**To: design team. Subject: kick-off, hotel delivery robot**

Hotel groups and the firms that lease robots to them want a robot that carries parcels, meals and towels from lobby to room at night, when staff are few. We plan 2,000 a year.

**Cargo.** Two separately locked compartments, 5 kg each, so that one guest can't reach another's order. Each takes a parcel 240 wide, 220 high and 300 mm deep. Openings lie between 250 and 1,050 mm above the floor.

**Size.** It shares lifts with guests: at most 480 wide, 520 long and 1,150 mm high, also with a compartment open, and it turns on the spot within a 750 mm circle. Two people lift it from a van, so 55 kg empty at most.

**Driving.** 1 m/s on level floors, ramps of 1 in 12, lift sills of 8 mm, and nine hours on a charge. It holds on a ramp without power, yet staff can push it aside when it is stopped or off.

**Dock.** Our charging dock serves 25.6 V packs at 4 A, through two contacts on the centreline, 112 and 140 mm above the floor.

**People.** It must not drive down open stairs. It needs an emergency stop of category 1 to IEC 60204-1. A closing door may press a hand with 100 N at most.

**Surroundings.** Indoors on carpet and tile, wiped daily with disinfectant, carried in vans at up to 50 °C. Field technicians have ordinary hand tools.

**Cost.** Aim for €2,800 ex works, with tooling spread over three years.

**Means.** We have assembly, electrical test, machining and a paint line. Regular suppliers cover castings, plastics, sheet metal, profiles, rubber, springs, composites, printed parts, glass, circuit boards and cable looms.

---

**What the corridor asks**

I allow 47 kg for the robot, an estimate until one is weighed. With 10 kg of cargo it weighs 57 × 9.81 = 559 N. A ramp of 1 in 12 pulls it back with 46 N, and carpet adds perhaps 17 N.

**Turning inside a lift**

Drive wheels at the rear with casters ahead would be simplest. But with the axle 100 mm ahead of the tail, even a body 464 mm long sweeps a circle of about 790 mm. So the two wheels stand at mid-length, with four casters on a pattern of 270 × 320 mm. The front corners then sweep about 576 mm.

In-line gearmotors some 100 mm long would fill the base. At the full width of 480 mm, about 360 mm lies between the tyres, which leaves 160 mm. A battery of 180 × 114 mm would have to lie lengthwise there, and would run into the casters' supports, 170 mm apart. Hub motors with 140 mm tyres leave the middle free. They also save gearboxes and couplings, which helps the cost. The ramp needs (46 + 17) × 0.07 / 2 = 2.2 N m at each wheel, against 5 rated. Their top speed of 980 degrees a second gives 1.2 m/s.

**Wheels that press harder at a sill**

Six wheels fixed to one plate would leave the driven pair hanging at a sill. Each hub therefore sits on a milled 6061 trailing arm, pivoted 72 mm ahead of the axle and 60 mm above the floor. A spring halfway along the arm gives 19.7 N/mm × 12 mm = 236 N, or 118 N at the wheel. With the hub's own weight that makes 144 N.

Driving forward adds 60/72 of the driving force to the wheels' load. To lift two laden 63 mm casters over 8 mm takes about 121 N, so the grip needed is 121 / (288 + 101) = 0.31. Backwards it is 121 / (288 − 101) = 0.65, so the robot takes sills forwards.

If the casters lift, each wheel bears 280 N. The tyre's middle is 33 mm outside the arm, so the axle sees 9.2 N m, about 32 MPa at its flats. The couple on the two pivot bushes is 280 × 51 / 25 = 570 N each. Half of the pivot's own reaction adds 140 N, so the worse bush sees 710 N, or 5.4 MPa. Both arms share one ground 12 mm shaft, which keeps the wheels parallel.

**A base of cut and folded plate**

A cast chassis would need its own tool. Laser-cut 3 mm steel needs none, and 2,000 a year suits it. The chassis plate lies 33 mm above the floor. Two folded bridges raise the caster plates to 85 mm and carry two of the circuit boards. Bridges and end plates are alike front and rear.

Above them, deck, floor and roof are 3 mm aluminium. In steel these three would add about 7 kg, which would use up nearly all the mass allowance.

**Two doors that pass each other**

A hinged leaf 300 mm wide would stand far outside the 520 mm length. An upper door that rises 280 mm would reach 1,245 mm. Instead the upper door slides down outside the lower one, and the lower slides up behind it, 16 mm further in. Only one bay can be fully open at a time, which suits the privacy asked for.

Both doors run on acetal rollers in the same two extruded rails, with tracks back to back. The open upper door leaves 254 mm under the bay's ceiling. The lower bay has 256 mm between its lip and its raised door.

**Closing on a hand**

Each door, with its steel carriers, weighs at most about 17 N. Its worm gearmotor gives 1 N m on a pulley of 12.4 mm pitch radius, or 80 N, and the current limit halves this to 40 N. A slip hub lets go at 0.7 / 0.0124 = 56 N. The falling lower door adds its weight, so a hand feels at most 73 N once the door has stopped. A stroke takes 280 / 130 = 2.2 s.

One belt on one side is cheaper than two. The rollers, at least 250 mm apart, then take 17 × 168 / 250 = 11 N on their ends. A sprung bolt locks each shut door without power, and a solenoid draws it.

**A skin that grows more than its frame**

The cabinet is four extruded posts between floor and roof. ABS and PC-ABS mouldings 3 mm thick close it. Moulding pays at this volume, and gives lips, ribs and screw bosses in one piece. The doors and the rear shell have 0.6 degrees of draft.

Over 664 mm and 35 K, ABS outgrows aluminium by about 1.6 mm. The side shells therefore hang from the roof with 3 mm free at the foot. The rear shell's upper screws sit in slots.

**Stopping for people, stairs and the red button**

A bought planar lidar looks out through a slot 25 mm high between base and cabinet. Two distance sensors look 20 degrees down through the same slot and meet the floor about 755 mm ahead of the casters. A stop from 1.2 m/s at 1.5 m/s² takes 480 mm, and 0.1 s of reaction adds 120 mm. Laden, it needs a grip of about 0.4.

The front skirt is the bumper. It slides 10 mm on six shoulder screws against 12 to 24 N of spring, then meets rubber buffers. Its switches open after 1.5 mm.

The stop button stands on top of the cap. One contact makes the driver brake, which takes 1.2 / 1.5 = 0.8 s. The other drops the power relay 1 to 2 s later. Spring-applied brakes of 2.5 N m then hold each wheel, where the ramp needs 46 × 0.07 / 2 = 1.6 N m. A release button under the cap's lid frees them from the battery, so staff can push the robot.

**Power and leads**

A bought 25.6 V, 15 Ah lithium iron phosphate pack lies low between the wheels. Its 384 Wh last 9.6 h at an average of 40 W. The dock fills it in about 15 / 4 = 3.8 h.

Power climbs one rear post and data the other. The wheel leads hang in loops that take up the suspension's travel. The cap's leads let it lift 200 mm.

**Building and opening it**

Casters, bridges and pivot go onto the chassis plate, then the wheels with their springs, the electronics and the end plates. Deck and cabinet frame are built aside and bolted on. The doors drop into their rails before the roof closes them. Shells, cap and skirts come last.

With the skirts off, six M6 screws and five leads under the deck free the whole cabinet, once the leads' ties are cut. The battery comes out downwards, so the robot must be raised or laid over for it.

**Against the brief**

- Size: met, at 425 × 464 × 1,024 mm over screw heads, bumper and stop button. The turning circle is met at 576 mm.
- Mass: 47 kg estimated; to be weighed.
- Separate locks: met, with one bolt for each door.
- Parcel: met. The bay is 268 mm wide at its back and 342 mm deep, and each opening is at least 254 mm high.
- Load of 5 kg: met. The 2 mm shelf sees 50 × 282 / 4 = 3.5 N m, about 17 MPa, where 5052-H32 yields at 130 or more.
- Opening heights: met, from 310 to 939 mm.
- Speed: met, 1.2 m/s.
- Ramp: met for climbing and holding. Braking downhill has less grip to spare, so ramps are taken at half speed, and that stop is to be tested. At 1.5 m/s² it needs a grip of 132 / (288 − 110) = 0.74, so a tilt sensor on the control board must hold the driver to 0.7 m/s² on ramps, where a grip of 0.4 will do; the bumper then serves up to 0.1 m/s.
- Sills: to be tested. Backwards, 8 mm may fail on smooth floors.
- Nine hours: missed. A tenth of the charge is kept to release the brakes, which leaves 8.6 h. Nine hours take 9 × 40 / 0.9 = 400 Wh, or 15.6 Ah, but the 40 W are a guess. The bought units draw about 26 W at rest; driving on carpet at 1 m/s adds 15 W for the brakes and 17 W at the wheels, which makes 58 W before losses, and the scanner asked for below will draw more. So the pack must hold at least 20 Ah, which when new bears 20 × 25.6 × 0.9 / 9 = 51 W; the share of time spent driving, and the pack's room and mass, have to be worked out.
- Pushing by hand: to be tested.
- Dock contacts: met, at 112 and 140 mm.
- Stairs and emergency stop: to be tested.
- Door force: 73 N by calculation; the first impact is to be tested.
- Vans at 50 °C: the side shells have room to grow. The rear shell has 2 mm under the cap, but 1.5 mm of growth and 1.3 mm of moulding scatter need 2.8 mm, so it must be made 1 mm shorter; bonded joints and bought units are to be tested.
- Disinfectant on ABS, PC-ABS, the polycarbonate lenses and the acrylic window: to be tested.
- Hand tools: met, with hexagon keys, a cross-head driver, spanners and pliers.
- Cost: not costed, and in doubt. Hub motors, untooled plate, single belts and shared parts serve it, but a rated scanner alone can take half of the €2,800. Prices for all parts, and for a dozen moulds spread over 6,000 robots, must settle it before release.

The weakest point is contact. The bumper covers only the front, and its 8.5 mm after the switches stop the robot from 0.15 m/s at most, not from full speed. The braking takes 0.15² / (2 × 1.5) = 7.5 mm of that, which leaves 7 ms before the wheels must brake; the real delay has to be measured, and the approach speed lowered if it is longer. Lidar and sonar must slow it first. The lidar must therefore become a scanner rated to protect people, and the rear skirt needs a contact strip that stays clear of the dock; both need room and strain the cost. The scanner's height and draw have to be worked out, and so do the strip's leads and its place beside the dock, whose outline we need. The wheel driver must hold backing to 0.1 m/s, from which the robot stops within 0.1² / (2 × 0.7) = 7 mm on a ramp; the strip must yield at least that far after it switches, and 1 mm more for each 10 ms before the wheels brake. Stops much harder than 1.5 m/s² may lift the rear casters, so the wheel driver's ramp is held there.

The 20 Ah pack, the rated scanner, the rear strip, the shorter rear shell, the tilt sensor with its gentler stop and the backing limit are not yet in the model below, and they hold up its release.

design.py (build123d, millimetres) builds the pieces and their assembly, and ends with product, the parts list, where each made piece names the folder of its shop programs. Its other words: bodies: what moves as one, the first standing still; joins: how the copies of a body hold; joints: a tree, each at 0 in the pose drawn; stops: copies that meet at the end of a range; couples: gears, screws, belts and cables; followers: pushed along until they touch; rolls: how it runs on the floor; springs: their two ends; order: each copy with the way it comes from, and how far; show: about six seconds of the product at work; along: threaded on before the wire is fixed; carries: the load of its use; yearly: how many are made in a year; spec: the ratings, loads, sizes and flows of such a product; drives: what moves each axis; tools: tool points with their payload; harnesses: wires and cables with their ends, holds and runs, cut to length. Part 1 of 4:

FILE: design.py
"""Hotel delivery robot: a cabinet of two bays with sliding doors, on a base with two hub wheels on sprung trailing arms and four casters.

The front looks to -y, and the robot's left is +x. Shells that wrap the body have their origin on its upright axis.
"""

import functools
import math

from build123d import *


# Body
WIDTH, DEPTH, CORNER = 420, 450, 70
SIDE, END = WIDTH / 2, DEPTH / 2
CORNER_X, CORNER_Y = SIDE - CORNER, END - CORNER
WALL, RIB, DRAFT, SEAM = 3, 1.6, 0.6, 0.5
COVE, SHUT_OFF = WALL / 2, 5  # inside corners of the mouldings; lean of the edges where cavity shuts on core
PLATE, SHEET, ALU_BEND, EDGE_BREAK = 3, 2, 4, 0.4
CLEAR = {3: 3.4, 4: 4.5, 5: 5.5, 6: 6.6}  # ISO 273 medium clearance holes
NUT_HOLE, STANDOFF_HOLE = {4: 5.4, 5: 6.4, 6: 8.7}, 4.2  # for self-clinching nuts and M3 standoffs
NUT_BODY = {4: (7.9, 2), 5: (8.7, 2), 6: (11, 4)}
SUNK_D, SUNK_H = 8.96, 2.48  # head of ISO 10642 M4
CORE = {4: 3.3, 5: 4.2, 6: 5}  # tap drills
FAR = 1200
ALL = (-FAR, FAR)

# Skirt, lidar slot and collar
SKIRT_Z, SKIRT_ROLL, SKIRT_BULGE = 30, 7, 1
SLOT_Z, SLOT_TOP, SLOT_Y, SILL_Z, SILL_W = 230, 255, -108, 285, 21
COLLAR_Z = SLOT_Z + 1.5  # the collar hangs from the cabinet and the skirts stand on the chassis: room for 0.9 of scatter between them
LIGHT_Z, LIGHT_H, LIGHT_X, LIGHT_Y = 176, 20, 76, 162
LENS_PLAY, LENS_GATE_X, GATE_ROOM = 0.25, CORNER_X - 10, 0.5
SONAR_Z, SONAR_X, SONAR_D, SONAR_SLEEVE = 209, 14, 14, 10
SONAR_HOLE, SONAR_MOUTH = SONAR_D + 2, SONAR_D + 4  # each sleeve widens inwards, to take in an eye that stands off its axis
WINDOW_Z, WINDOW_T = 165, 1.5
SKIRT_SCREW_Y, SKIRT_SCREW_Z = 20, (72, 216)
SKIRT_SCREW_X = SIDE + SKIRT_BULGE - SKIRT_SCREW_Y * math.tan(math.radians(DRAFT))
CONTACT_Z, CONTACT_PITCH, CONTACT_L, BLOCK_W, BLOCK_H = 126, 28, 44, 56, 46
TAB_W, TAB_T = 6.3, 0.8  # flat quick-connect tab, DIN 46244
POWER_Y, POWER_Z, DOCK_Z, BUTTON_D, DOCK_D = 84, 259, 262, 16, 12
VENT_D, VENT_Z, SIDE_VENTS, REAR_VENTS = 11, 264, (-17, -49), (132, 160)
AIR_Y, AIR_L, AIR_H = 92, 85, 9  # an air slot in the collar's lower edge, each side

# Bumper: the whole front skirt slides back on six shoulder screws, against two springs and two switches, onto two rubber buffers
# It leads the cabinet by its travel and the buffers' squash. The 8.5 mm after the switches open stop the robot from 0.15 m/s,
# the speed to which lidar and sonar slow it before anything in its way.
BUMPER_TRAVEL, BUMPER_SQUASH, BUMPER_PLAY, SHOULDER_D = 10, 3, 0.3, 5
BUMPER_LEAD, SHOULDER_L, SHOULDER_SLOT = BUMPER_TRAVEL + BUMPER_SQUASH, WALL + BUMPER_PLAY, SHOULDER_D + 2 * BUMPER_PLAY
LAP, LAP_T, LAP_Z, FOOT_W = BUMPER_LEAD + 2, WALL / 2, SKIRT_Z + SKIRT_ROLL, 20  # it laps the rear skirt and the base cover, so no gap opens
BUMPER_Y, COVER_Z = -END - BUMPER_LEAD, SLOT_Z - WALL - 2 * SEAM
RETURN_D, RETURN_WIRE, RETURN_COILS, RETURN_PRELOAD, PEG_L = 10, 0.8, 9, 10, 22  # 6 N each
PLUNGER_X, PLUNGER_Z, PLUNGER_D, PLUNGER_BODY = 24, 90, 5, 25
CUSHION_X, CUSHION_Z, CUSHION_D, CUSHION_STUD = 37, 110, 20, 10

# Doors and shells
TRAVEL = 280
UPPER_Z, UPPER_H, UPPER_EDGE = 580, 385, 156
LOWER_Z, LOWER_H, LOWER_EDGE, LOWER_INSET = 286.5, 309, 166, 16
LIP, GATE_W, GATE_T = 6, 10, 2.4
SHELL_GAP = 3  # the side shells hang from the roof: room at the foot for 1.3 of moulding scatter and 35 K of warming
SHELL_Z, SHELL_H = SILL_Z + SHELL_GAP, 664
REAR_Z, REAR_H, REAR_SEAM_X = SILL_Z + SEAM, 665, 122  # the rear shell has room to grow under the cap
POST, POST_X, POST_Y, NOSE = 20, 197, 144, 5

# Cap
CAP_Z, RIM_Z, RIM_EDGE, RIM_DRAFT = 952.5, 991, 6, 1
BROW_Y, BROW_Z = -205, 966.5
RIM_VENT_X, RIM_VENT_Z, RIM_VENT_D = -90, 972, 8
CROWN_W, CROWN_L, CROWN_Y, CROWN_Z, SCREEN_TILT = 284, 255, -202, 995, 5
CROWN = Pos(0, CROWN_Y, CROWN_Z) * Rot(SCREEN_TILT, 0, 0)
SCREEN = CROWN * Pos(0, 155, 0)
GLASS_W, GLASS_L, GLASS_T, LCD_W, LCD_L = 250, 165, 1.2, 222, 141
FACE_CAMERA = CROWN * Pos(0, 18, 0)
HATCH = Pos(0, 135, 1012.5) * Rot(-8, 0, 0)  # service lid over the wells of release button and speaker
LID_W, LID_L, LID_T, FINGER_D, MAGNET_X = 184, 54, 1.5, 22, 84
WELL_X, WELL_W, WELL_L, WELL_H, WELL_T = 51, 48, 46, 22, 2.5
RELEASE_X, SPEAKER_X = -WELL_X, WELL_X
STOP_D, STOP_H, DISH_D, DISH_H = 25, 17, 34, 7  # the stop button stands through the lid, where it is seen from all sides and no wall can press it

# Running gear
CHASSIS_Z, BRIDGE_Z, DECK_Z = 33, 85, 207
CHASSIS_TOP, BRIDGE_TOP, DECK_TOP = CHASSIS_Z + PLATE, BRIDGE_Z + PLATE, DECK_Z + PLATE
WHEEL_D, WHEEL_W, TRACK = 140, 45, 350
AXLE_Z, AXLE_D, AXLE_FLATS = WHEEL_D / 2, 15, 13  # axle of a 5.5 inch hub motor
# Each wheel trails on an arm and bears 144 N at rest. It gains 60/72 of its driving force and sheds as much of its braking force,
# so it grips when it pushes the casters up a sill, and the casters stay down in a stop of 1.5 m/s2, which needs a grip of 0.38 loaded.
PIVOT_Y, PIVOT_Z, PIVOT_D, PIVOT_PLAY, END_PLAY, STROKE = -72, 60, 12, 0.06, 0.2, 15
GUIDE_X, GUIDE_Y, GUIDE_D, GUIDE_L, GUIDE_SLOT = 124, PIVOT_Y / 2, 10, 56, (11, 18)
CARRIER_W, CARRIER_NOSE, CARRIER_END, CARRIER_LOW, CARRIER_WAIST, CARRIER_HIGH = 36, 11, 22, -6, 6, 16
AXLE_SLOT, BUSH_D, BUSH_L, BUSH_FLANGE, SEAT_D, SEAT_L, SEAT_Z = AXLE_D + 0.1, 14, 12, 1, 32, 36.5, 4
SHIM_D, SHIM_T, SHIM_X = 18, 1, GUIDE_X + CARRIER_W / 2 + BUSH_FLANGE + END_PLAY  # DIN 988
CLIP_D, CLIP_T, GROOVE_D, GROOVE_W, GROOVE_LAND = 20, 1.2, 10, 1.25, 2.55  # E-clip DIN 6799 size 10, and its groove
PIVOT_L, GUIDE_FOOT, GUIDE_THREAD = 2 * (SHIM_X + SHIM_T + GROOVE_W + GROOVE_LAND), 12, 25
PEDESTAL_W, PEDESTAL_L, PEDESTAL_H, PEDESTAL_BOLT, PEDESTAL_THREAD = 30, 20, 35, 8, 9.5
PEDESTAL_X, PEDESTAL_Z = GUIDE_X - CARRIER_W / 2 - BUSH_FLANGE - END_PLAY - PEDESTAL_W / 2, CHASSIS_TOP + PLATE
CLAMP_T, LEAD_IN = 6, 0.5
SPRING_D, SPRING_WIRE, SPRING_COILS, SPRING_L, SPRING_PRELOAD = 30, 3.8, 6, 52, 12  # 19.7 N/mm; it moves half as far as the wheel
SPRING_Z, CUP_Z, CUP_T, SPIGOT_D = AXLE_Z + SEAT_Z, CHASSIS_TOP + GUIDE_L, 3, SPRING_D - 2 * SPRING_WIRE - 0.6
CUP_L = SPRING_Z + SPRING_L + CUP_T - CUP_Z
SLEEVE_D, REBOUND_D, SLEEVE_BORE = 16, 20, 9.7
CASTER_X, CASTER_Y, CASTER_D, TRAIL, CASTER_BOLTS = 135, 160, 63, 20, 46  # 60 x 60 plate caster
WEB_IN, WEB_OUT = 85, 192
PILLAR_D, PILLAR_L, END_THREAD, DRILL_PAST = 12, DECK_Z - BRIDGE_TOP, 15, 3
CLIFF_L = 30

# Two stair sensors look down through the lidar slot, along the casters' tracks, at the floor 755 ahead of the casters
# From 1.2 m/s the robot needs 600, with 0.1 s to react. The four cliff sensors under the chassis guard it as it creeps, turns and backs.
STAIR_X, STAIR_Y, STAIR_Z, STAIR_TILT = 130, -185, 259, 20
STAIR_W, STAIR_L, STAIR_H, STAIR_SCREWS = 12, 31, 20, [(8, 0), (25, 0)]
STAIR = Pos(0, STAIR_Y, STAIR_Z) * Rot(STAIR_TILT, 0, 0)
BRACKET_Y, BRACKET_L, BRACKET_FOOT, BRACKET_TOP = -87, 30, 16, 276

# Electrics and cabinet frame
BATTERY_W, BATTERY_L, BATTERY_H, PAD_T, PAD_SQUEEZE = 180, 114, 90, 12, 3.5
BATTERY_Z = CHASSIS_Z + PAD_T - PAD_SQUEEZE
STRAP_Z = BATTERY_Z + BATTERY_H
BOARD_T, BOARD_LIFT, LIGHT_DROP = 1.6, 10, 30
DRIVER_Z, DRIVER_W, DRIVER_L, DRIVER_H = STRAP_Z + BOARD_LIFT, 112, 96, 28
BOARD_W, BOARD_L, BOARD_Y = 168, 72, 147
DOOR_BOARD_W, DOOR_BOARD_L, DOOR_BOARD_Y = 134, 80, 52
LIGHT_R = (36, 58)
PANEL_W, PANEL_L, PANEL_H = 150, 84, 19
LIDAR_Y, LIDAR_W, LIDAR_H = -150, 70, 22
COMPUTER_Y, COMPUTER_W, COMPUTER_L, COMPUTER_H = 35, 140, 110, 46
USB_X, USB_Y, USB_D, USB_L = -180, 106, 22, 28  # the data trunk parts at a socket in the deck, just inside the rear skirt
EAR_X, EAR_T, BLOCK_EAR_X, SONAR_SOCKET_Z = 31, 2, 36, 196
FLOOR_Z, SHELF_Z, ROOF_Z = SILL_Z - PLATE, 644, 946
ROOF_TOP, FRAME_H = ROOF_Z + PLATE, ROOF_Z - SILL_Z
SUPPORT_L, SUPPORT_H, SUPPORT_WEB, SUPPORT_BOLT, FAN_BOLT = 170, FLOOR_Z - DECK_TOP, 18, 68, 16
LINER_W, LINER_H, LINER_L, LINER_Y, LINER_DRAFT, FASCIA_X, FASCIA_T = 286, 296, 345, -190, 1, 164, 2.5
BAY_LIP_H, BAY_LIP_FOOT = 22, 232
REAR_Y, REAR_SCREW_X, REAR_SCREW_IN = END - SILL_W, 100, 23
HOOK_X, HOOK_Y, HOOK_W, HOOK_T, HOOK_L = 196, 90, 24, 2.5, 10.5
BUSHING_D, SMALL_BUSHING_D, TRUNK_X, LEAD_X = 30, 16, 169, 99

# Door drives
RAIL_X, RAIL_Y, RAIL_W, RAIL_WALL, RAIL_PORT = 168, -136, 20, 2, 14
ROLLER_D, ROLLER_W, ROLLER_BORE, TRACK_W = 16, 8, 8, 16.4
PIN_D, PIN_L, PIN_COLLAR_D, PIN_COLLAR = 7.75, 9.5, 10, 1.5
ROLLER_REACH, ROLLER_PLAY, GAUGE_SET = 10.6, 0.15, 1.2  # the roller's end from the carrier; its play each way; each carrier's adjustment each way
ROLLER_RECESS = ROLLER_REACH - PIN_L + PIN_COLLAR + ROLLER_PLAY
CARRIER_GAP, CARRIER_TAIL, BUFFER_H = 12, 37, 20
BELT_Y, BELT_W, BELT_T, PULLEY_D, PULLEY_TEETH, BELT_PITCH = -86, 9, 1.4, 24, 26, 3  # HTD 1002-3M-9
PULLEY_Z, IDLER_Z, CLAMP_Z = 970, 508, 560
IDLER_SCREWS, IDLER_TRAVEL = [(0, -22), (0, -42)], 8
UPRIGHT_X, UPRIGHT_HEAD, UPRIGHT_TAB = 145, 56, 30
UPRIGHT_GAP = 1  # under the roof, which seats on the posts alone
JAW_H, JAW_T, JAW_L, JAW_SCREW, BLOCK_T, BLOCK_L, BLOCK_SCREW = 25, 10, 21, 7.5, 12, 22.5, 7
SHELF_SCREW_Z, SHELF_SCREW_Y, SWITCH_Y, SWITCH_SCREW = 624, (-106, -66), -91, 12

# Door locks: a sprung bolt stands in a notch of one carrier of each shut door, until its solenoid draws it
LOCK_W, LOCK_L, LOCK_H, LOCK_GAP, LOCK_STROKE, LOCK_THREAD = 13, 42, 36, 3, 8, 7
BOLT_W, BOLT_H, BOLT_BITE, BOLT_GUIDED, BOLT_PLAY = 8, 6, 6, 12, 1
LOCK_Y = RAIL_Y + CARRIER_TAIL + LOCK_GAP
LOCK_TOP_SCREWS, LOCK_SIDE_SCREWS = [(0, 12), (0, 34)], [(6, -14), (36, -14)]

# Cable ties
TIE_Y, TIE_Z, TRUNK_TIES, MOUNT_H = -48, (460, 600, 740, 880), range(330, 900, 140), 4.5
LINK_TIES, ROOF_TIES = [(-32, 38), (-32, -38)], [(-104, 106, -35), (120, 109, 35)]
DECK_TIES = {"dock": (-118, 192, 0, 1), "trunk": (118, 140, 0, -1), "button": (-118, 128, 0, -1), "dock below": (-118, 150, 0, -1), "camera": (0, -126, 90, -1)}  # x, y, turn, side

# Each door: its skin; its carriers' inner face, flange, middle and half length; places of bosses, rollers, belt clamp and lock
DOORS = {
    "upper": dict(inset=0, edge=UPPER_EDGE, z=UPPER_Z, height=UPPER_H, x=RAIL_X + CARRIER_GAP, flange=-161, middle=768, half=174, boss_x=200.5, bosses=125, rollers=145, clamp=CLAMP_Z + TRAVEL, lock=ROOF_Z - LOCK_H / 2, side=1),
    "lower": dict(inset=LOWER_INSET, edge=LOWER_EDGE, z=LOWER_Z, height=LOWER_H, x=RAIL_X - CARRIER_GAP - SHEET, flange=-168, middle=441, half=145, boss_x=183.5, bosses=115, rollers=125, clamp=CLAMP_Z, lock=400, side=-1),
}
LOCKS = {  # the upper one hangs under the roof; the lower one lies upside down on its upright, as its door opens the other way
    "upper": Pos(DOORS["upper"]["x"] + SHEET / 2, LOCK_Y, DOORS["upper"]["lock"]),
    "lower": Pos(-UPRIGHT_X - PLATE - LOCK_W / 2, LOCK_Y, DOORS["lower"]["lock"]) * Rot(0, 180, 0),
}


def pair(x, y):
    return [(x, y), (-x, y)]


def four(x, y):
    return pair(x, -y) + pair(x, y)


def shifted(points, x, y):
    return [(u + x, v + y) for u, v in points]


def swing(rise):
    """The trailing arm's angle when its wheel has risen so far."""
    arm = math.hypot(PIVOT_Y, AXLE_Z - PIVOT_Z)
    return round(math.degrees(math.asin((AXLE_Z + rise - PIVOT_Z) / arm) - math.asin((AXLE_Z - PIVOT_Z) / arm)), 1)


def arm_face(z, y, angle):
    """Height at y of the arm's face that lies z above the axle, with the arm swung."""
    return round(PIVOT_Z + (y - PIVOT_Y) * math.tan(math.radians(angle)) + (AXLE_Z + z - PIVOT_Z) / math.cos(math.radians(angle)), 1)


DROOP, BUMP = swing(-STROKE), swing(STROKE)
REBOUND_L = arm_face(CARRIER_LOW, GUIDE_Y + REBOUND_D / 2, DROOP) - CHASSIS_TOP
BUMP_L = CUP_Z - arm_face(SEAT_Z, GUIDE_Y + SLEEVE_D / 2, BUMP)

# Hole patterns in plan
GUIDES, CASTERS, PILLARS, CLIFFS = pair(GUIDE_X, GUIDE_Y), four(CASTER_X, CASTER_Y), four(94, 172) + four(156, 104), four(77, 202)
PEDESTAL_SCREWS = pair(PEDESTAL_X - PEDESTAL_BOLT, PIVOT_Y) + pair(PEDESTAL_X + PEDESTAL_BOLT, PIVOT_Y)
BRIDGE_FEET = four(110, 71) + [(0, -71), (0, 71)] + four(50, 204)
SKIRT_FEET, TRAY_SCREWS, STRAP_SCREWS, DRIVER_SCREWS = four(18, 204), four(104, 39), four(50, 100), four(61, 38)
WING_X, WING_Y, STRAP_Y = 187, 56, -BUMPER_LEAD / 2
CLAMP_SCREWS, WING_SCREWS = four(10, 13.5), shifted(four(WING_X, WING_Y), 0, STRAP_Y)
BOARD_SCREWS, DOOR_BOARD_SCREWS = four(78, 31) + [(0, -31), (0, 31)], four(62, 35) + [(0, -35), (0, 35)]
LIGHT_SCREWS = [(-52, -42), (41, -11)]  # from the corner's centre
LIDAR_SCREWS, COMPUTER_SCREWS, MOTOR_SCREWS = four(28, 28), four(55, 40), four(20, 14)
COVER_SCREWS, COLLAR_SCREWS = pair(185, -128) + pair(66, -204), four(168, 183)
POSTS, RAIL_SCREWS = four(POST_X, POST_Y), pair(RAIL_X, RAIL_Y - RAIL_PORT) + pair(RAIL_X, RAIL_Y + RAIL_PORT)
LINER_SCREWS, CAP_SCREWS, SHELL_SCREWS = pair(105, -150) + pair(105, 100), pair(110, -165) + pair(110, 178), four(193, HOOK_Y)
TRUNK_HOLES, SWITCH_HOLES = pair(TRUNK_X, POST_Y), pair(160, -44)
DECK_HOLES, STAIR_HOLES = TRUNK_HOLES + [(0, -72), (60, 125)], pair(106, -56)
BRACKETS, BRACKET_HOLES = shifted(pair(STAIR_X, 0), -STAIR_W / 2, 0), [(10, BRACKET_Y - 8), (10, BRACKET_Y + 8)]
BRACKET_SCREWS = [spot for x, y in BRACKETS for spot in shifted(BRACKET_HOLES, x, y)]
SUPPORTS = [Pos(164, 0) * Rot(0, 0, -90), Pos(-164, 0) * Rot(0, 0, 90), Pos(0, 172)]
SUPPORT_SCREWS = [tuple((place * Pos(x, 0)).position)[:2] for place in SUPPORTS for x in (-SUPPORT_BOLT, SUPPORT_BOLT)]

UP, DOWN, FRONT, BACK, LEFT, RIGHT = (0, 0, 1), (0, 0, -1), (0, -1, 0), (0, 1, 0), (1, 0, 0), (-1, 0, 0)
CUT = Mode.SUBTRACT


# ---------------------------------------------------------------- features


def lean(depth, angle=DRAFT):
    return depth * math.tan(math.radians(angle))


def brick(x, y, z, mode=Mode.ADD):
    with Locations((min(x), min(y), min(z))):
        Box(*(abs(b - a) for a, b in (x, y, z)), align=Align.MIN, mode=mode)


def rod(d, z0, z1, at=((0, 0),), mode=Mode.ADD):
    with Locations(*[(x, y, (z0 + z1) / 2) for x, y in at]):
        Cylinder(d / 2, abs(z1 - z0), mode=mode)


def taper(d0, d1, z0, z1, at=((0, 0),), mode=Mode.ADD):
    with Locations(*[(x, y, (z0 + z1) / 2) for x, y in at]):
        Cone(d0 / 2, d1 / 2, z1 - z0, mode=mode)


def prism(outline, z0, z1, mode=Mode.ADD, on=Location()):
    extrude(on * Pos(0, 0, z0) * outline, z1 - z0, dir=Plane(on).z_dir, mode=mode)


def holes(d, at):
    with Locations(*at):
        Circle(d / 2, mode=CUT)


def windows(width, length, radius, at):
    with Locations(*at):
        RectangleRounded(width, length, radius, mode=CUT)


def radial_slots(length, width, at):
    """Slots toward the middle: the moulding that is screwed through them stays centred as it shrinks or grows."""
    for x, y in at:
        with Locations((x, y)):
            SlotOverall(length, width, rotation=math.degrees(math.atan2(y, x)), mode=CUT)


def flange(at, out, rise, width, height, t, radius=None):
    """A right-angle bend and its leg. It starts at `at`, on the face inside the bend; the leg ends `height` from that face."""
    r = radius or t
    with BuildSketch(Plane(at, x_dir=out, z_dir=Vector(out).cross(Vector(rise)))) as section:
        with Locations((0, r)):
            Circle(r + t)
            Circle(r, mode=CUT)
            Rectangle(2 * (r + t), 2 * (r + t), align=(Align.MIN, Align.MAX), mode=Mode.INTERSECT)
        with Locations((r, r)):
            Rectangle(t, height - r, align=Align.MIN)
    extrude(section.sketch, width / 2, both=True)


def rounded(width, length, radius):
    with BuildSketch() as outline:
        RectangleRounded(width, length, radius)
    return outline.sketch


def slotted(length, width, turn=0):
    with BuildSketch() as outline:
        SlotOverall(length, width, rotation=turn)
    return outline.sketch


def plan(inset=0):
    """The body's outline in plan."""
    return rounded(WIDTH - 2 * inset, DEPTH - 2 * inset, CORNER - inset)


def tub(width, length, radius, z0, z1, angle, mode=Mode.ADD, on=Location()):
    """A rounded block that narrows from z0 to z1 by its draft."""
    less = lean(abs(z1 - z0), angle)
    loft([on * Pos(0, 0, z0) * rounded(width, length, radius), on * Pos(0, 0, z1) * rounded(width - 2 * less, length - 2 * less, radius - less)], ruled=True, mode=mode)


AHEAD = Rot(90, 0, 0)  # sketch x and y are the robot's x and z; depth runs to the front
ASIDE = Location(Plane.YZ)  # sketch x and y are the robot's y and z; depth runs to the left


# ---------------------------------------------------------------- skin


def skirt_plan(inset=0):
    """A skirt half in plan; its sides narrow from the seam by the mould's draft."""
    x, y, past = SIDE + SKIRT_BULGE - inset, END - inset, 20
    with BuildSketch() as outline:
        Polygon((-x - lean(past), past), (lean(y) - x, -y), (x - lean(y), -y), (x + lean(past), past), align=None)
        fillet(outline.vertices().group_by(Axis.Y)[0], CORNER - inset)
    return outline.sketch


def skirt_block(inset, top):
    """The skirt as a solid, with its rolled hem, which drops toward the seam by the mould's draft."""
    with BuildPart() as block:
        prism(skirt_plan(inset), 0, top)
        split(bisect_by=Plane(Pos(0, SKIRT_ROLL - END, SKIRT_Z + inset) * Rot(-DRAFT, 0, 0)))
        fillet(block.faces().sort_by(Axis.Z)[0].edges(), SKIRT_ROLL - inset)
    return block.part


@functools.cache
def skirt_room():
    with BuildPart() as room:
        add(skirt_block(WALL, SLOT_Z + 100))
        prism(skirt_plan(SKIRT_ROLL + 1), SKIRT_Z - 100, SLOT_Z)
    return room.part


def light_window(grow=0.0):
    """The room of one light bar, about its own height."""
    with BuildPart() as window:
        with BuildSketch(Plane.XZ.offset(END + 2)):
            SlotCenterPoint((SIDE, 0), (LIGHT_X + LIGHT_H / 2, 0), LIGHT_H + 2 * grow)
        extrude(amount=END + 2 - LIGHT_Y + grow, dir=BACK, taper=DRAFT)
    return window.part


def gate_pocket():
    """Room in the edge of a lens's seat for what is left of the lens's gate"""
    with BuildPart() as pocket:
        tub(GATE_W + 2, 4 * GATE_ROOM, GATE_ROOM, END, END - WINDOW_T, 1, on=AHEAD * Pos(LENS_GATE_X, GATE_ROOM - LIGHT_H / 2))
    return pocket.part


def shield(grow=0.0):
    """The camera window's outline."""
    with BuildSketch() as outline:
        Polygon((-25, 22), (-25, -5), (0, -29), (25, -5), (25, 22), align=None)
        fillet(outline.vertices(), 13)
        if grow:
            offset(amount=grow, mode=Mode.REPLACE)
    return outline.sketch


@functools.cache
def sonar_bores():
    with BuildPart() as bores:
        with Locations(AHEAD):
            taper(SONAR_MOUTH, SONAR_HOLE, END - WALL - SONAR_SLEEVE, END, pair(SONAR_X, SONAR_Z))
    return bores.part


def skirt_half():
    with BuildPart() as half:
        add(skirt_block(0, SLOT_Z))
        fillet(half.edges().group_by(Axis.Z)[-1], 1.5)
        add(skirt_room(), mode=CUT)
        brick(ALL, (-0.15, FAR), ALL, CUT)
        with Locations(Pos(0, 0, LIGHT_Z), Pos(0, 0, LIGHT_Z) * Rot(0, 180, 0)):
            add(band(-1, WINDOW_T, 0), mode=CUT)
            add(light_window(-3), mode=CUT)
            add(gate_pocket(), mode=CUT)
        with Locations(AHEAD):  # the sonar's eyes look through sleeves
            eyes, inside = pair(SONAR_X, SONAR_Z), END - WALL
            taper(SONAR_MOUTH + 2, SONAR_MOUTH + 2.3, inside - SONAR_SLEEVE, inside, eyes)
        add(sonar_bores(), mode=CUT)
    return half.part


def skirt_feet(z, slot, way=0):
    """Two forks under the chassis plate, open along the mould's draw; their screws can run `way` in them"""
    root = SKIRT_ROLL - END + SEAM
    with BuildSketch() as feet:
        for x, y in SKIRT_FEET[:2]:
            with Locations((x, root)):
                Trapezoid(FOOT_W, y + way + 7 - root, 88, align=(Align.CENTER, Align.MIN))
            SlotCenterPoint((x, y + FOOT_W), (x, y), slot, mode=CUT)
    prism(feet.sketch, z, z + WALL)


def bumper_relief():
    """The front skirt runs clear of the straps' nuts, and over the rear skirt's tongues"""
    with BuildPart() as relief:
        for inset, z, length in ((LAP_T - BUMPER_PLAY, LAP_Z - 1, LAP + SEAM), (WALL - BUMPER_PLAY, SKIRT_SCREW_Z[0] - 12, 2 * SKIRT_SCREW_Y)):
            prism(skirt_plan(inset), z, SLOT_Z + 100)
            brick(ALL, (-FAR, -length), ALL, CUT)
    return relief.part


def bumper_lip():
    """Slides over the base cover's front edge; a cove joins it to the wall."""
    root = Pos(0, LAP_T - END, SLOT_Z - SEAM - WALL)
    with BuildPart() as room:
        prism(skirt_plan(WALL), 0, SLOT_Z)
        split(bisect_by=Plane(root * Rot(DRAFT, 0, 0)), keep=Keep.BOTTOM)
        fillet(room.faces().sort_by(Axis.Z)[-1].edges(), COVE)
    with BuildPart() as lip:
        with BuildSketch(Plane(root.position, x_dir=LEFT, z_dir=BACK)):
            Rectangle(2 * WIDTH, 2 * WALL)
        extrude(amount=CORNER + LAP, taper=DRAFT)
        prism(skirt_plan(WALL - BUMPER_PLAY), *ALL, Mode.INTERSECT)
        add(room.part, mode=CUT)
        prism(Pos(0, LAP + 1) * skirt_plan(WALL - 1), *ALL, CUT)
    return lip.part


def make_front_skirt():
    way, inside, peg = SHOULDER_D + BUMPER_LEAD + 1, END - WALL, RETURN_D - 2 * RETURN_WIRE
    with BuildPart() as skirt:
        add(skirt_half())
        add(bumper_relief(), mode=CUT)
        add(bumper_lip())
        skirt_feet(CHASSIS_Z - SHOULDER_L, SHOULDER_SLOT, BUMPER_LEAD)
        for z in SKIRT_SCREW_Z:  # the rear ends of these slots hold the skirt against its springs
            prism(Pos((SHOULDER_D - way) / 2 - SKIRT_SCREW_Y, z) * slotted(way, SHOULDER_SLOT), *ALL, CUT, ASIDE)
        with Locations(AHEAD):  # hollow pegs guide the springs
            taper(peg - 0.6, peg, inside - PEG_L, inside, RETURN_SPRINGS)
            taper(peg - 3.4, peg - 4, inside - PEG_L, inside, RETURN_SPRINGS, CUT)
        prism(shield(0.3), END - WINDOW_T, END, CUT, AHEAD * Pos(0, WINDOW_Z))
        prism(shield(-3), inside, END, CUT, AHEAD * Pos(0, WINDOW_Z))
    return skirt.part


def make_rear_skirt():
    with BuildPart() as skirt:
        prism(Rot(0, 0, 180) * skirt_plan(LAP_T), LAP_Z, SLOT_Z - SEAM)  # a tongue at each side closes the bumper's gap
        brick(ALL, (-1, LAP), ALL, Mode.INTERSECT)
        add(skirt_room(), mode=CUT)
        add(skirt_half())
        skirt_feet(SKIRT_Z, CLEAR[4])
        with Locations(ASIDE):
            spots = [(-SKIRT_SCREW_Y, z) for z in SKIRT_SCREW_Z]
            rod(CLEAR[4], *ALL, spots, CUT)
            taper(4, SUNK_D + 1, SKIRT_SCREW_X - SUNK_H, SKIRT_SCREW_X + 0.5, spots, CUT)
            taper(SUNK_D + 1, 4, -SKIRT_SCREW_X - 0.5, SUNK_H - SKIRT_SCREW_X, spots, CUT)
        prism(rounded(BLOCK_W + 0.5, BLOCK_H + 0.5, 5), END - WALL, END, CUT, AHEAD * Pos(0, CONTACT_Z))
    return skirt.part


def skirt_slab(inset):
    with BuildPart() as slab:
        prism(skirt_plan(inset), -3 * LIGHT_H, 3 * LIGHT_H)
    return slab.part


def band(inset0, inset1, grow):
    """The layer of the skirt between two insets, within a light bar's window."""
    with BuildPart() as layer:
        add(skirt_slab(inset0))
        add(skirt_slab(inset1), mode=CUT)
        add(light_window(grow), mode=Mode.INTERSECT)
    return layer.part


def make_light_lens():
    return band(0, WINDOW_T, -LENS_PLAY)


def make_sensor_window():
    with BuildPart() as window:
        prism(shield(), 0, WINDOW_T)
    return window.part


def make_base_cover():
    """Floor and back wall of the lidar slot; z = 0 is the slot's floor."""
    foot, top, half = DECK_TOP - COVER_Z, FLOOR_Z - COVER_Z - 2, SIDE - 5
    with BuildPart() as cover:
        prism(skirt_plan(WALL + SEAM), -WALL, 0)
        fillet(cover.edges().group_by(Axis.Z)[-1], COVE - SEAM)  # clears the cove under the bumper's lip
        brick(ALL, (SLOT_Y + WALL, FAR), ALL, CUT)
        with BuildSketch(Pos(0, SLOT_Y + WALL / 2)):
            Rectangle(2 * half, WALL)
        extrude(amount=top, taper=DRAFT)
        fillet(cover.edges().sort_by_distance((0, SLOT_Y, 0))[0], COVE)
        with BuildSketch(Plane.XZ):  # the stair sensors' brackets reach over the wall
            with Locations(*pair(STAIR_X, SLOT_TOP - COVER_Z)):
                Trapezoid(2 * STAIR_W, top, 91, align=(Align.CENTER, Align.MIN))
        extrude(amount=END, mode=CUT)
        rod(LIDAR_W - 4, -WALL, 0, [(0, LIDAR_Y)], CUT)
        taper(7, 7.4, foot, -WALL, COVER_SCREWS)
        taper(2.9, 2.6, foot, -WALL, COVER_SCREWS, CUT)
    return cover.part


def floor_plan(grow=0.0):
    """Outline of the floor and roof plates."""
    with BuildSketch() as outline:
        add(plan(SILL_W - grow))
        RectangleRounded(WIDTH - 9 + 2 * grow, 2 * POST_Y + POST + 2 * grow, 2 + grow)
    return outline.sketch


@functools.cache
def collar_room():
    with BuildPart() as room:
        tub(WIDTH - 2 * WALL, DEPTH - 2 * WALL, CORNER - WALL, COLLAR_Z - SILL_Z, -WALL, DRAFT)
        fillet(room.edges().group_by(Axis.Z)[-1], COVE)
    return room.part


def lidar_slot():
    top, drop = SLOT_TOP - SILL_Z, SLOT_TOP - SLOT_Z
    with BuildPart() as slot:
        with BuildSketch(Plane.YZ) as profile:
            Polygon((-FAR, top - drop), (SLOT_Y, top - drop), (SLOT_Y - 2, top), (-FAR, top), align=None)
            fillet(profile.vertices().group_by(Axis.Y)[-1].sort_by(Axis.X)[-1], 10)
        extrude(amount=WIDTH, both=True)
    return slot.part


def air_slots():
    with BuildPart() as slots:
        with BuildSketch(Plane.YZ) as profile:
            with Locations((AIR_Y, SLOT_Z - SILL_Z)):
                Trapezoid(AIR_L, AIR_H, 70, align=(Align.CENTER, Align.MIN))
            fillet(profile.vertices().group_by(Axis.Y)[-1], 5)
        extrude(amount=WIDTH, both=True)
    return slots.part


def make_collar():
    """The white ring over the lidar slot; z = 0 is the sill."""
    with BuildPart() as collar:
        tub(WIDTH, DEPTH, CORNER, COLLAR_Z - SILL_Z, 0, DRAFT)
        fillet(collar.edges().group_by(Axis.Z)[-1], 2.5)
        add(collar_room(), mode=CUT)
        prism(floor_plan(SEAM), -WALL - 1, 1, CUT)
        add(lidar_slot(), mode=CUT)
        add(air_slots(), mode=CUT)
        for x, y in COLLAR_SCREWS:  # ribbed lugs under the floor plate
            lug = Pos(x, y) * Rot(0, 0, math.copysign(45 if x > 0 else 135, y))
            with BuildSketch(lug * Pos(15, 0, -WALL)):
                Rectangle(26, 1.8)
            extrude(amount=16, dir=DOWN, taper=DRAFT)
            with Locations(lug):
                brick((-6, 13), (-9, 9), (-WALL - 2.5, -WALL))
                taper(7, 7.4, -20, -WALL - 2)
                taper(3, 2.65, -20, -WALL, mode=CUT)
        with Locations(ASIDE):
            rod(BUTTON_D + 0.3, -FAR, 10 - SIDE, [(POWER_Y, POWER_Z - SILL_Z)], CUT)
            rod(VENT_D, -FAR, 10 - SIDE, [(y, VENT_Z - SILL_Z) for y in SIDE_VENTS], CUT)
        with Locations(AHEAD):
            rod(DOCK_D + 0.3, -FAR, 10 - END, [(0, DOCK_Z - SILL_Z)], CUT)
            rod(VENT_D, -FAR, 14 - END, [(x, VENT_Z - SILL_Z) for x in REAR_VENTS], CUT)
    return collar.part


@functools.cache
def wrap_room(inset, height):
    """The inside of a panel that wraps two corners, between its lips and ribs."""
    bays, inside = 2 * round(height / 200) - 1, Plane((0, inset + WALL - END, height / 2), x_dir=LEFT, z_dir=BACK)
    with BuildPart() as room:
        with BuildSketch(inside.offset(CORNER).reverse()):
            Rectangle(WIDTH, height - 2 * WALL)
        extrude(amount=CORNER, taper=DRAFT)
        prism(plan(inset + WALL), 0, height, Mode.INTERSECT)
        with BuildSketch(inside):
            with GridLocations(0, height / bays, 1, bays - 1):
                Rectangle(WIDTH, RIB)
        extrude(amount=LIP - 1, taper=1, mode=CUT)
        prism(plan(inset + WALL + LIP), -100, height + 100)
    return room.part


def wrap(inset, edge, height):
    with BuildPart() as panel:
        with BuildSketch(Plane((0, 10 - edge, height / 2), x_dir=LEFT, z_dir=FRONT)):
            Rectangle(FAR, height)
        extrude(amount=CORNER + 20, taper=DRAFT)
        prism(plan(inset), *ALL, Mode.INTERSECT)
        fillet(panel.faces().sort_by(Axis.Z)[0].edges() + panel.faces().sort_by(Axis.Z)[-1].edges(), 1.5)
        add(wrap_room(inset, height), mode=CUT)
        brick(ALL, (-edge, FAR), ALL, CUT)
    return panel.part


def boss_heights(door):
    return [door["middle"] + k * door["bosses"] for k in (-1, 0, 1)]


def door_panel(door):
    spots = [spot for z in boss_heights(door) for spot in pair(door["boss_x"], z - door["z"])]
    face, lip = -door["flange"], door["inset"] + WALL + LIP - END
    with BuildPart() as panel:
        with Locations(AHEAD):  # screw bosses
            taper(6, 7, face, face + 40, spots)
            taper(2.45, 1.95, face, face + 22, spots, CUT)
        prism(plan(door["inset"] + 1), *ALL, Mode.INTERSECT)
        add(wrap(door["inset"], door["edge"], door["height"]))
        brick((-GATE_W / 2, GATE_W / 2), (lip - GATE_T, lip), (door["height"] - 2, door["height"]))  # land on which the gate is trimmed
    return panel.part


def make_upper_door():
    with BuildPart() as door:
        add(door_panel(DOORS["upper"]))
        with Locations((0, 0, UPPER_H - BROW_Z)):
            add(brow(), mode=Mode.INTERSECT)
    return door.part


def make_lower_door():
    return door_panel(DOORS["lower"])


REAR_WELLS = pair(REAR_SCREW_X, SILL_Z + REAR_SCREW_IN - REAR_Z) + pair(REAR_SCREW_X, ROOF_Z - REAR_SCREW_IN - REAR_Z)


def rear_wells():
    with BuildPart() as wells:
        with Locations(AHEAD):
            taper(13, 14, REAR_Y + 2.5, END, REAR_WELLS)
    return wells.part


def make_rear_shell():
    with BuildPart() as shell:
        add(wrap(0, UPPER_EDGE, REAR_H))
        with BuildSketch():  # a seam beside each corner
            with Locations(*pair(REAR_SEAM_X, -END)):
                Polygon((-1.6, -0.4), (1.6, -0.4), (0.5, 0.7), (-0.5, 0.7), align=None)
        extrude(amount=REAR_H, mode=CUT)
        with Locations(AHEAD):  # wells for the service screws
            taper(17.4, 18.4, REAR_Y, END - 1, REAR_WELLS)
            rod(5, REAR_Y, END, REAR_WELLS[:2], CUT)
        for spot in REAR_WELLS[2:]:  # the upper screws sit in slots, for shrinkage and heat
            prism(Pos(spot) * slotted(9.5, 5, 90), REAR_Y, END, CUT, AHEAD)
        add(rear_wells(), mode=CUT)
    return shell.part


def hook_plan(y):
    """A side shell's hook between its tongue and the panel; it widens to its root, as the mould shuts along its flanks."""
    reach = SIDE - WALL - HOOK_X - HOOK_T
    with BuildSketch() as outline:
        with Locations((-WALL - reach / 2, y)):
            Trapezoid(HOOK_W + 2 * lean(reach, SHUT_OFF), reach, 90 - SHUT_OFF, rotation=90)
    return outline.sketch


def make_side_shell():
    """x = 0 is the outer face. Ribs."""
    half, ribbed = POST_Y + POST / 2 - NOSE - SEAM, POST_Y - POST
    inside = Plane((-WALL, 0, SHELL_H / 2), x_dir=FRONT, z_dir=RIGHT)
    with BuildPart() as shell:
        brick((-WALL, 0), (-half, half), (0, SHELL_H))
        chamfer(shell.faces().sort_by(Axis.X)[-1].edges(), 0.5)
        for size, spacing, count in (((RIB, SHELL_H - 50), (120, 0), (2, 1)), ((2 * ribbed, RIB), (0, 140), (1, 5))):
            with BuildSketch(inside):
                with GridLocations(*spacing, *count):
                    Rectangle(*size)
            extrude(amount=7, taper=1)
        for y in (-HOOK_Y, HOOK_Y):
            across, hook, screw = (y - HOOK_W / 2, y + HOOK_W / 2), HOOK_X - SIDE, SHELL_SCREWS[0][0] - SIDE
            prism(hook_plan(y), 0, HOOK_T)
            brick((hook, hook + HOOK_T), across, (-HOOK_L, HOOK_T))
            brick((screw - 6, -WALL), across, (ROOF_TOP - SHELL_Z, SHELL_H))
            with BuildSketch(Plane.XY.offset(SHELL_H)):
                SlotCenterPoint((screw - 6, y), (screw, y), CLEAR[4])
            extrude(amount=-WALL, mode=CUT)
    return shell.part


@functools.cache
def cap_body(wall):
    """Rim, shoulders and crown, `wall` inside the outer face."""
    with BuildPart() as body:
        tub(WIDTH - 2 * wall, DEPTH - 2 * wall, CORNER - wall, CAP_Z - wall, RIM_Z - wall, RIM_DRAFT)
        fillet(body.edges().group_by(Axis.Z)[-1], 5 - wall)
        rim = Vector(WIDTH - 2 * RIM_EDGE, RIM_EDGE - END, END - RIM_EDGE)
        crown = Vector(CROWN_W, CROWN_Y, CROWN_Y + CROWN_L)
        for inward, rise in ((0, 0), (0.35, 0.48), (0.7, 0.86), (1, 1)):
            width, front, back = rim + (crown - rim) * inward
            with BuildSketch(Pos(0, CROWN_Y, RIM_Z - wall + (CROWN_Z - RIM_Z) * rise) * Rot(SCREEN_TILT * rise, 0, 0)):
                with Locations((0, (front + back) / 2 - CROWN_Y)):
                    RectangleRounded(width, back - front, CORNER - RIM_EDGE - 34 * inward)
        loft()
    return body.part


def lid_room():
    """The lid's seat, its two wells and the stop button's dish."""
    with BuildPart() as room:
        for x in (RELEASE_X, SPEAKER_X):
            tub(WELL_W, WELL_L, 9, -LID_T, -WELL_H, 10, on=Pos(x, 0))
        taper(DISH_D, DISH_D + 2, -DISH_H, -LID_T)
        fillet(room.faces().filter_by(Axis.Z).sort_by(Axis.Z)[:3].edges(), WELL_T / 2)
        prism(rounded(LID_W + 1, LID_L + 1, 8.5), -LID_T, 4)
    return room.part


def lid_tray():
    """The walls round the lid's seat, wells and dish, rounded at their floors and roots"""
    with BuildPart() as tray:
        for x in (RELEASE_X, SPEAKER_X):
            tub(WELL_W + 2 * WELL_T, WELL_L + 2 * WELL_T, 9 + WELL_T, -LID_T, -WELL_H - WELL_T, 10, on=Pos(x, 0))
        taper(DISH_D + 4, DISH_D + 7, -DISH_H - WELL_T, -LID_T)
        fillet(tray.faces().filter_by(Axis.Z).sort_by(Axis.Z)[:3].edges(), 1.5 * WELL_T)
        prism(rounded(LID_W + 6, LID_L + 6, 11), -LID_T - WELL_T, -LID_T)
        fillet(tray.faces().filter_by(Axis.Z).sort_by(Axis.Z)[3].inner_wires().edges(), WELL_T / 2)
    return tray.part


def cap_recesses():
    """The screen's seat, the lid's room and its magnets' pockets."""
    with BuildPart() as recesses:
        prism(rounded(GLASS_W + 1, GLASS_L + 1, 8.5), -GLASS_T, 2, on=SCREEN)
        add(HATCH * lid_room())
        with Locations(*magnet_seats()):
            rod(6.1, 0, 6)
    return recesses.part


def magnet_seats():
    return [Pos((HATCH * Pos(x, y, -LID_T)).position) * Pos(0, 0, -3.45) for x, y in pair(MAGNET_X, 0)]


def brow():
    """The cap's rim is cut back above the upper door, and comes down to the side shells in an arc at each corner."""
    edge = 1 - UPPER_EDGE
    with BuildPart() as room:
        with BuildSketch(Plane.YZ):
            with BuildLine():
                Polyline((edge, CAP_Z), (edge, 0), (-FAR, 0), (-FAR, BROW_Z), (BROW_Y, BROW_Z))
                TangentArc((BROW_Y, BROW_Z), (edge, CAP_Z), tangent=(1, 0))
            make_face()
        extrude(amount=WIDTH, both=True)
    return room.part


def rim_vent():
    with BuildPart() as hole:
        with Locations(AHEAD):
            rod(RIM_VENT_D, -END - 1, WALL + 1 - END, [(RIM_VENT_X, RIM_VENT_Z)])
    return hole.part


def make_top_cap():
    with BuildPart() as cap:
        taper(9, 10.2, ROOF_TOP, ROOF_TOP + 66, CAP_SCREWS)  # bosses for brass inserts
        add(cap_body(1.5), mode=Mode.INTERSECT)
        rod(9, ROOF_TOP, CAP_Z, CAP_SCREWS)
        rod(5, ROOF_TOP, ROOF_TOP + 8, CAP_SCREWS, CUT)
        taper(5, 3.9, ROOF_TOP + 8, ROOF_TOP + 66, CAP_SCREWS, CUT)
        add(cap_body(0) - cap_body(WALL) - brow())
        add(HATCH * lid_tray())
        with Locations(*magnet_seats()):
            rod(9.5, -1.5, 2)
        add(cap_recesses(), mode=CUT)
        add(rim_vent(), mode=CUT)
        extrude(SCREEN * rounded(LCD_W + 2, LCD_L + 2, 2), 5, dir=UP, both=True, mode=CUT)
        with BuildSketch(FACE_CAMERA):
            Circle(5.4)
        with BuildSketch(HATCH * Pos(0, 0, -DISH_H - WELL_T / 2)):
            Circle(BUTTON_D / 2 + 0.3)
        with BuildSketch(HATCH * Pos(0, 0, -WELL_H - WELL_T / 2)):
            with Locations((RELEASE_X, 0)):
                Circle(BUTTON_D / 2 + 0.3)
            with Locations((SPEAKER_X, 0)), GridLocations(5, 0, 4, 1):
                SlotOverall(18, 2.5, rotation=90)
        extrude(amount=4, dir=UP, both=True, mode=CUT)
    return cap.part


def make_service_lid():
    with BuildPart() as lid:
        with BuildSketch():
            RectangleRounded(LID_W, LID_L, 8)
            holes(STOP_D + 5, [(0, 0)])
            holes(FINGER_D, [(SPEAKER_X, 0)])  # lets the sound out, and a finger in to lift it
        extrude(amount=LID_T)
    return lid.part


LINER_MOUTH = Pos(0, 0, LINER_H / 2) * Rot(-90, 0, 0)
LINER_HOLES = shifted(LINER_SCREWS, 0, -LINER_Y)
LINER_PORTS = shifted(CAP_SCREWS[:2], 0, -LINER_Y - lean(LINER_H, LINER_DRAFT))


def liner_room():
    with BuildPart() as room:
        tub(LINER_W - 2 * WALL, LINER_H - 2 * WALL, 19, 0, LINER_L - WALL, LINER_DRAFT, on=LINER_MOUTH)
        fillet(room.faces().sort_by(Axis.Y)[-1].edges(), 7)
    return room.part


def liner_fascia():
    """The flanges beside the bay's mouth, with the coves that join them to its walls."""
    with BuildPart() as fascia:
        tub(LINER_W, LINER_H, 19 + WALL, 0, LINER_L, LINER_DRAFT, on=LINER_MOUTH)
        prism(rounded(FAR, FAR, 4), 0, FASCIA_T, on=LINER_MOUTH)
        fillet(fascia.faces().filter_by(Axis.Y).sort_by(Axis.Y)[1].inner_wires()[0].edges(), COVE)
        prism(rounded(2 * FASCIA_X, LINER_H - 2, 4), 0, 2 * FASCIA_T, Mode.INTERSECT, LINER_MOUTH)
    return fascia.part


def make_bay_liner():
    """A wipe-clean box, fitted tipped by its draft so that its floor is level"""
    with BuildPart() as liner:
        tub(LINER_W, LINER_H, 19 + WALL, 0, LINER_L, LINER_DRAFT, on=LINER_MOUTH)
        fillet(liner.faces().sort_by(Axis.Y)[-1].edges(), 7 + WALL)
        add(liner_fascia())
        add(liner_room(), mode=CUT)
        rod(5, -1, 15, LINER_HOLES, CUT)
        rod(11, LINER_H - 15, LINER_H + 1, LINER_PORTS, CUT)  # the driver's way to the cap's screws
    return liner.part


def make_bay_lip():
    """Keeps what rolls in the bay; the liner's two front screws hold it. y = 0 is the bay's mouth"""
    start, wing = SHEET - SEAM, BAY_LIP_H - 8
    with BuildPart() as lip:
        with BuildSketch() as foot:
            with Locations((0, start)):
                Rectangle(BAY_LIP_FOOT, LINER_HOLES[0][1] + 8, align=(Align.CENTER, Align.MIN))
            fillet(foot.vertices().group_by(Axis.Y)[-1], 5)
            holes(5, LINER_HOLES[:2])
        extrude(amount=SHEET)
        flange((0, start, SHEET), FRONT, UP, BAY_LIP_FOOT, BAY_LIP_H - SHEET, SHEET)
        prism(rounded(LINER_W + 6, wing, 4), SEAM, SEAM + SHEET, on=AHEAD * Pos(0, BAY_LIP_H - wing / 2))
    return lip.part


CONTACTS = [(0, CONTACT_PITCH / 2), (0, -CONTACT_PITCH / 2)]
BLOCK_DEPTH = END - WEB_OUT - PLATE


def block_room():
    with BuildPart() as room:
        tub(BLOCK_W - 4, BLOCK_H - 4, 3, 0, BLOCK_DEPTH - 2.5, 1)
        fillet(room.edges().group_by(Axis.Z)[-1], 1.2)
    return room.part


def make_contact_block():
    with BuildPart() as block:
        tub(BLOCK_W, BLOCK_H, 5, 0, BLOCK_DEPTH, 1)
        fillet(block.edges().group_by(Axis.Z)[-1], 1.5)
        with BuildSketch():
            RectangleRounded(2 * BLOCK_EAR_X + 12, 24, 4)
            holes(CLEAR[3], pair(BLOCK_EAR_X, 0))
        extrude(amount=EAR_T)
        fillet([block.edges().sort_by_distance((x, y, EAR_T))[0] for x, y in pair(BLOCK_W / 2, 0)], EAR_T / 2)
        add(block_room(), mode=CUT)
        with BuildSketch(Plane.XY.offset(BLOCK_DEPTH)):
            with Locations(*four((CONTACT_L - TAB_T) / 2, CONTACT_PITCH / 2)):
                Rectangle(TAB_T + 0.4, TAB_W + 0.4)
        extrude(amount=-WALL, mode=CUT)
    return block.part

def make_charging_contact():
    half = CONTACT_L / 2 - 2 * TAB_T
    with BuildPart() as contact:
        prism(rounded(2 * half, 10, 1.5), 0, TAB_T)
        for s in (1, -1):
            flange((s * half, 0, 0), (s, 0, 0), DOWN, TAB_W, 14, TAB_T)
    return contact.part


# ---------------------------------------------------------------- chassis


def chassis_blank():
    with BuildPart() as plate:
        with BuildSketch() as blank:
            Rectangle(TRACK - WHEEL_W - 9, 2 * WEB_IN + 30)
            Rectangle(180, DEPTH - 25)
            holes(CASTER_D + 2 * TRAIL + 9, CASTERS)
            fillet(blank.vertices(), 3)
            holes(CLEAR[6], GUIDES)
            holes(CLEAR[5], BRIDGE_FEET + PEDESTAL_SCREWS)
            holes(4, SKIRT_FEET[:2])
            holes(CLEAR[4], SKIRT_FEET[2:])
            holes(DOCK_D + 0.3, CLIFFS)
            holes(NUT_HOLE[5], TRAY_SCREWS)
            windows(BATTERY_W + 8, BATTERY_L + 8, 3, [(0, 0)])  # the battery comes out downward
            holes(14, shifted(CLAMP_SCREWS[2:], GUIDE_X, -3) + shifted(CLAMP_SCREWS[2:], -GUIDE_X, -3))  # the axle clamps' rear screws dip in
        extrude(amount=PLATE)
    return plate.part


def open_edges(face):
    """The chassis plate's outline, four screw reliefs and battery window, which a hand meets under the skirt."""
    return [face.outer_wire(), *face.inner_wires().sort_by(SortBy.LENGTH)[-5:]]


def make_chassis_plate():
    with BuildPart() as plate:
        add(chassis_blank())
        chamfer([edge for face in plate.faces().filter_by(Axis.Z) for wire in open_edges(face) for edge in wire.edges()], EDGE_BREAK)
    return plate.part


def on_bridge(points):
    """The rear half of a pattern, from the line of the casters."""
    return [(x, y - CASTER_Y) for x, y in points if y > 0]


END_PLATE_SCREWS = pair(35, 54) + pair(35, 70)
RETURN_SPRINGS, RETURN_L = END_PLATE_SCREWS[2:], BLOCK_DEPTH - WALL + BUMPER_LEAD  # the bumper's springs sit over two screw heads
CUSHIONS = pair(CUSHION_X, CUSHION_Z)
PLUNGER_SCREWS = pair(PLUNGER_X - SWITCH_SCREW, PLUNGER_Z) + pair(PLUNGER_X + SWITCH_SCREW, PLUNGER_Z)
CASTER_SCREWS = [spot for x, y in CASTERS for spot in shifted(four(CASTER_BOLTS / 2, CASTER_BOLTS / 2), x, y)]


def make_caster_bridge():
    inner, outer, sole, bend = WEB_IN - CASTER_Y, WEB_OUT - CASTER_Y, CHASSIS_TOP - BRIDGE_Z, 2 * PLATE
    with BuildPart() as bridge:
        with BuildSketch():
            with Locations((0, (inner + outer) / 2)):
                RectangleRounded(2 * CASTER_X + 70, outer - inner - 2 * bend, 8)
            with Locations(*pair(CASTER_X, 0)):
                RectangleRounded(70, 70, 8)
            holes(NUT_HOLE[6], on_bridge(CASTER_SCREWS))
            holes(CLEAR[5], on_bridge(PILLARS))
            holes(NUT_HOLE[4], on_bridge(STRAP_SCREWS))
            holes(STANDOFF_HOLE, shifted(BOARD_SCREWS, 0, BOARD_Y - CASTER_Y))
        extrude(amount=PLATE)
        for y, s, width, foot in ((inner, -1, 280, 23), (outer, 1, 130, 21)):
            flange((0, y - s * bend, 0), (0, s, 0), DOWN, width, -sole - bend, PLATE)
            flange((0, y, sole + bend), DOWN, (0, s, 0), width, foot, PLATE)
        rod(NUT_HOLE[5], sole, sole + PLATE, on_bridge(BRIDGE_FEET), CUT)
        rod(NUT_HOLE[4], sole, sole + PLATE, on_bridge(SKIRT_FEET), CUT)
        rod(CLEAR[5], sole, sole + PLATE, on_bridge([(x, -y) for x, y in PEDESTAL_SCREWS]), CUT)
        with Locations(AHEAD):
            rod(NUT_HOLE[4], -outer, PLATE - outer, shifted(END_PLATE_SCREWS, 0, -BRIDGE_Z), CUT)
    return bridge.part


def make_end_plate():
    """Carries sonar, camera and the bumper's switches and buffers at the front, sonar and contacts at the rear; its y is the height above the floor."""
    with BuildPart() as plate:
        with BuildSketch():
            with Locations((0, 134)):
                RectangleRounded(96, 176, 6)
            holes(CLEAR[4], END_PLATE_SCREWS)
            holes(3, pair(EAR_X, SONAR_Z) + pair(EAR_X, WINDOW_Z) + pair(BLOCK_EAR_X, CONTACT_Z) + PLUNGER_SCREWS)
            holes(6, CUSHIONS)
            windows(24, 14, 4, [(0, SONAR_SOCKET_Z), (0, WINDOW_Z)])
            windows(BLOCK_W - 2, BLOCK_H - 2, 4, [(0, CONTACT_Z)])
        extrude(amount=PLATE)
    return plate.part


def tapped(d, thread, past=DRILL_PAST):
    """A blind tapped hole down from the working place, with the drill's point."""
    rod(d, -thread, 0, mode=CUT)
    rod(CORE[d], -thread - past, 0, mode=CUT)
    taper(0, CORE[d], -thread - past - 0.3 * CORE[d], -thread - past, mode=CUT)


CARRIER_PIVOT, GUIDE_SLOT_Y, SEAT_Y = (PIVOT_Y, PIVOT_Z - AXLE_Z), GUIDE_Y + 1, GUIDE_Y + (SEAT_L - SEAT_D) / 2


def carrier_profile():
    """The trailing arm from the side, about the wheel's axle."""
    nose, chin = PIVOT_Y - CARRIER_NOSE, CARRIER_PIVOT[1] - CARRIER_NOSE
    corners = [(CARRIER_END, CARRIER_LOW, 2), (CARRIER_END, CARRIER_HIGH, 2), (-20, CARRIER_HIGH, 2), (-30, CARRIER_WAIST, 10),  # y, z, radius
               (nose, CARRIER_WAIST, 14), (nose, chin, 10), (PIVOT_Y + CARRIER_NOSE, chin, 10), (-50, CARRIER_LOW, 10)]
    with BuildSketch() as profile:
        Polygon(*[(y, z) for y, z, _ in corners], align=None)
        for y, z, radius in corners:
            fillet(profile.vertices().sort_by_distance((y, z))[0], radius)
    return profile.sketch


def make_wheel_carrier():
    half = CARRIER_W / 2
    with BuildPart() as carrier:
        prism(carrier_profile(), -half, half, on=ASIDE)
        brick(ALL, (-AXLE_SLOT / 2, AXLE_SLOT / 2), (CARRIER_LOW, AXLE_FLATS / 2), CUT)
        with Locations(ASIDE):
            rod(BUSH_D, -half, half, [CARRIER_PIVOT], CUT)  # H7 for ISO 3547 bushes
            taper(BUSH_D + 2 * LEAD_IN, BUSH_D, -half, LEAD_IN - half, [CARRIER_PIVOT], CUT)
            taper(BUSH_D, BUSH_D + 2 * LEAD_IN, half - LEAD_IN, half, [CARRIER_PIVOT], CUT)
        # The spring's seat is drawn out to the rear, where its wall swings towards the coils as the wheel rises
        prism(Pos(0, SEAT_Y) * slotted(SEAT_L, SEAT_D, 90), SEAT_Z, CARRIER_HIGH, CUT)
        prism(Pos(0, GUIDE_SLOT_Y) * slotted(GUIDE_SLOT[1], GUIDE_SLOT[0], 90), *ALL, CUT)  # the post passes without touching
        rod(6, CARRIER_LOW, CARRIER_HIGH, CLAMP_SCREWS, CUT)
    return carrier.part


def make_axle_clamp():
    with BuildPart() as clamp:
        with BuildSketch():
            RectangleRounded(CARRIER_W + 4, 46, 5)
            holes(CLEAR[6], CLAMP_SCREWS)
        extrude(amount=CLAMP_T)
    return clamp.part


def column(d, length, thread, lower, upper):
    """A bar that is tapped at both ends."""
    with BuildPart() as bar:
        rod(d, 0, length)
        chamfer(bar.edges().filter_by(GeomType.CIRCLE), LEAD_IN)
        for end, depth in ((Rot(180, 0, 0), lower), (Pos(0, 0, length), upper)):
            with Locations(end):
                tapped(thread, depth)
    return bar.part


def make_guide_post():
    return column(GUIDE_D, GUIDE_L, 6, GUIDE_FOOT, GUIDE_THREAD)


def make_deck_pillar():
    return column(PILLAR_D, PILLAR_L, 5, END_THREAD, END_THREAD)


def make_pivot_shaft():
    """Both arms swing on its ends, so the wheels stay parallel. Their clips go on from above, as the tyres stand before its ends."""
    groove = sleeve(CLIP_D, GROOVE_D, GROOVE_W)
    with BuildPart() as shaft:
        rod(PIVOT_D - PIVOT_PLAY, 0, PIVOT_L)
        chamfer(shaft.edges().filter_by(GeomType.CIRCLE), LEAD_IN)
        with Locations((0, 0, GROOVE_LAND), (0, 0, PIVOT_L - GROOVE_LAND - GROOVE_W)):
            add(groove, mode=CUT)
    return shaft.part


def make_pivot_block():
    height = PIVOT_Z - PEDESTAL_Z
    with BuildPart() as block:
        Box(PEDESTAL_W, PEDESTAL_L, PEDESTAL_H, align=(Align.CENTER, Align.CENTER, Align.MIN))
        with Locations(ASIDE):
            rod(PIVOT_D, *ALL, [(0, height)], CUT)  # H7
        rod(4, height, PEDESTAL_H, mode=CUT)
        with Locations(*[Pos(spot) * Rot(180, 0, 0) for spot in pair(PEDESTAL_BOLT, 0)]):
            tapped(5, PEDESTAL_THREAD, 1.6)
    return block.part


def make_spring_cup():
    """Its screw bites before the spring is touched, and draws it down onto the post; z = 0 is the flange's top."""
    with BuildPart() as cup:
        rod(SLEEVE_D, 0, CUP_L)
        chamfer(cup.edges().sort_by(Axis.Z)[-1], LEAD_IN)
        rod(SPIGOT_D, 0, 2 * CUP_T - LEAD_IN)
        taper(SPIGOT_D, SPIGOT_D - 2 * LEAD_IN, 2 * CUP_T - LEAD_IN, 2 * CUP_T)
        rod(SPRING_D, 0, CUP_T)
        rod(CLEAR[6], 0, CUP_L, mode=CUT)
    return cup.part


def sleeve(outer, inner, length):
    with BuildPart() as tube:
        rod(outer, 0, length)
        rod(inner, 0, length, mode=CUT)
    return tube.part


def make_suspension_spring():
    return sleeve(SPRING_D, SPRING_D - 2 * SPRING_WIRE, SPRING_L)


def make_bump_stop():
    return sleeve(SLEEVE_D, SLEEVE_BORE, BUMP_L)


def make_rebound_stop():
    return sleeve(REBOUND_D, SLEEVE_BORE, REBOUND_L)


def make_bumper_spring():
    return sleeve(RETURN_D, RETURN_D - 2 * RETURN_WIRE, RETURN_L)
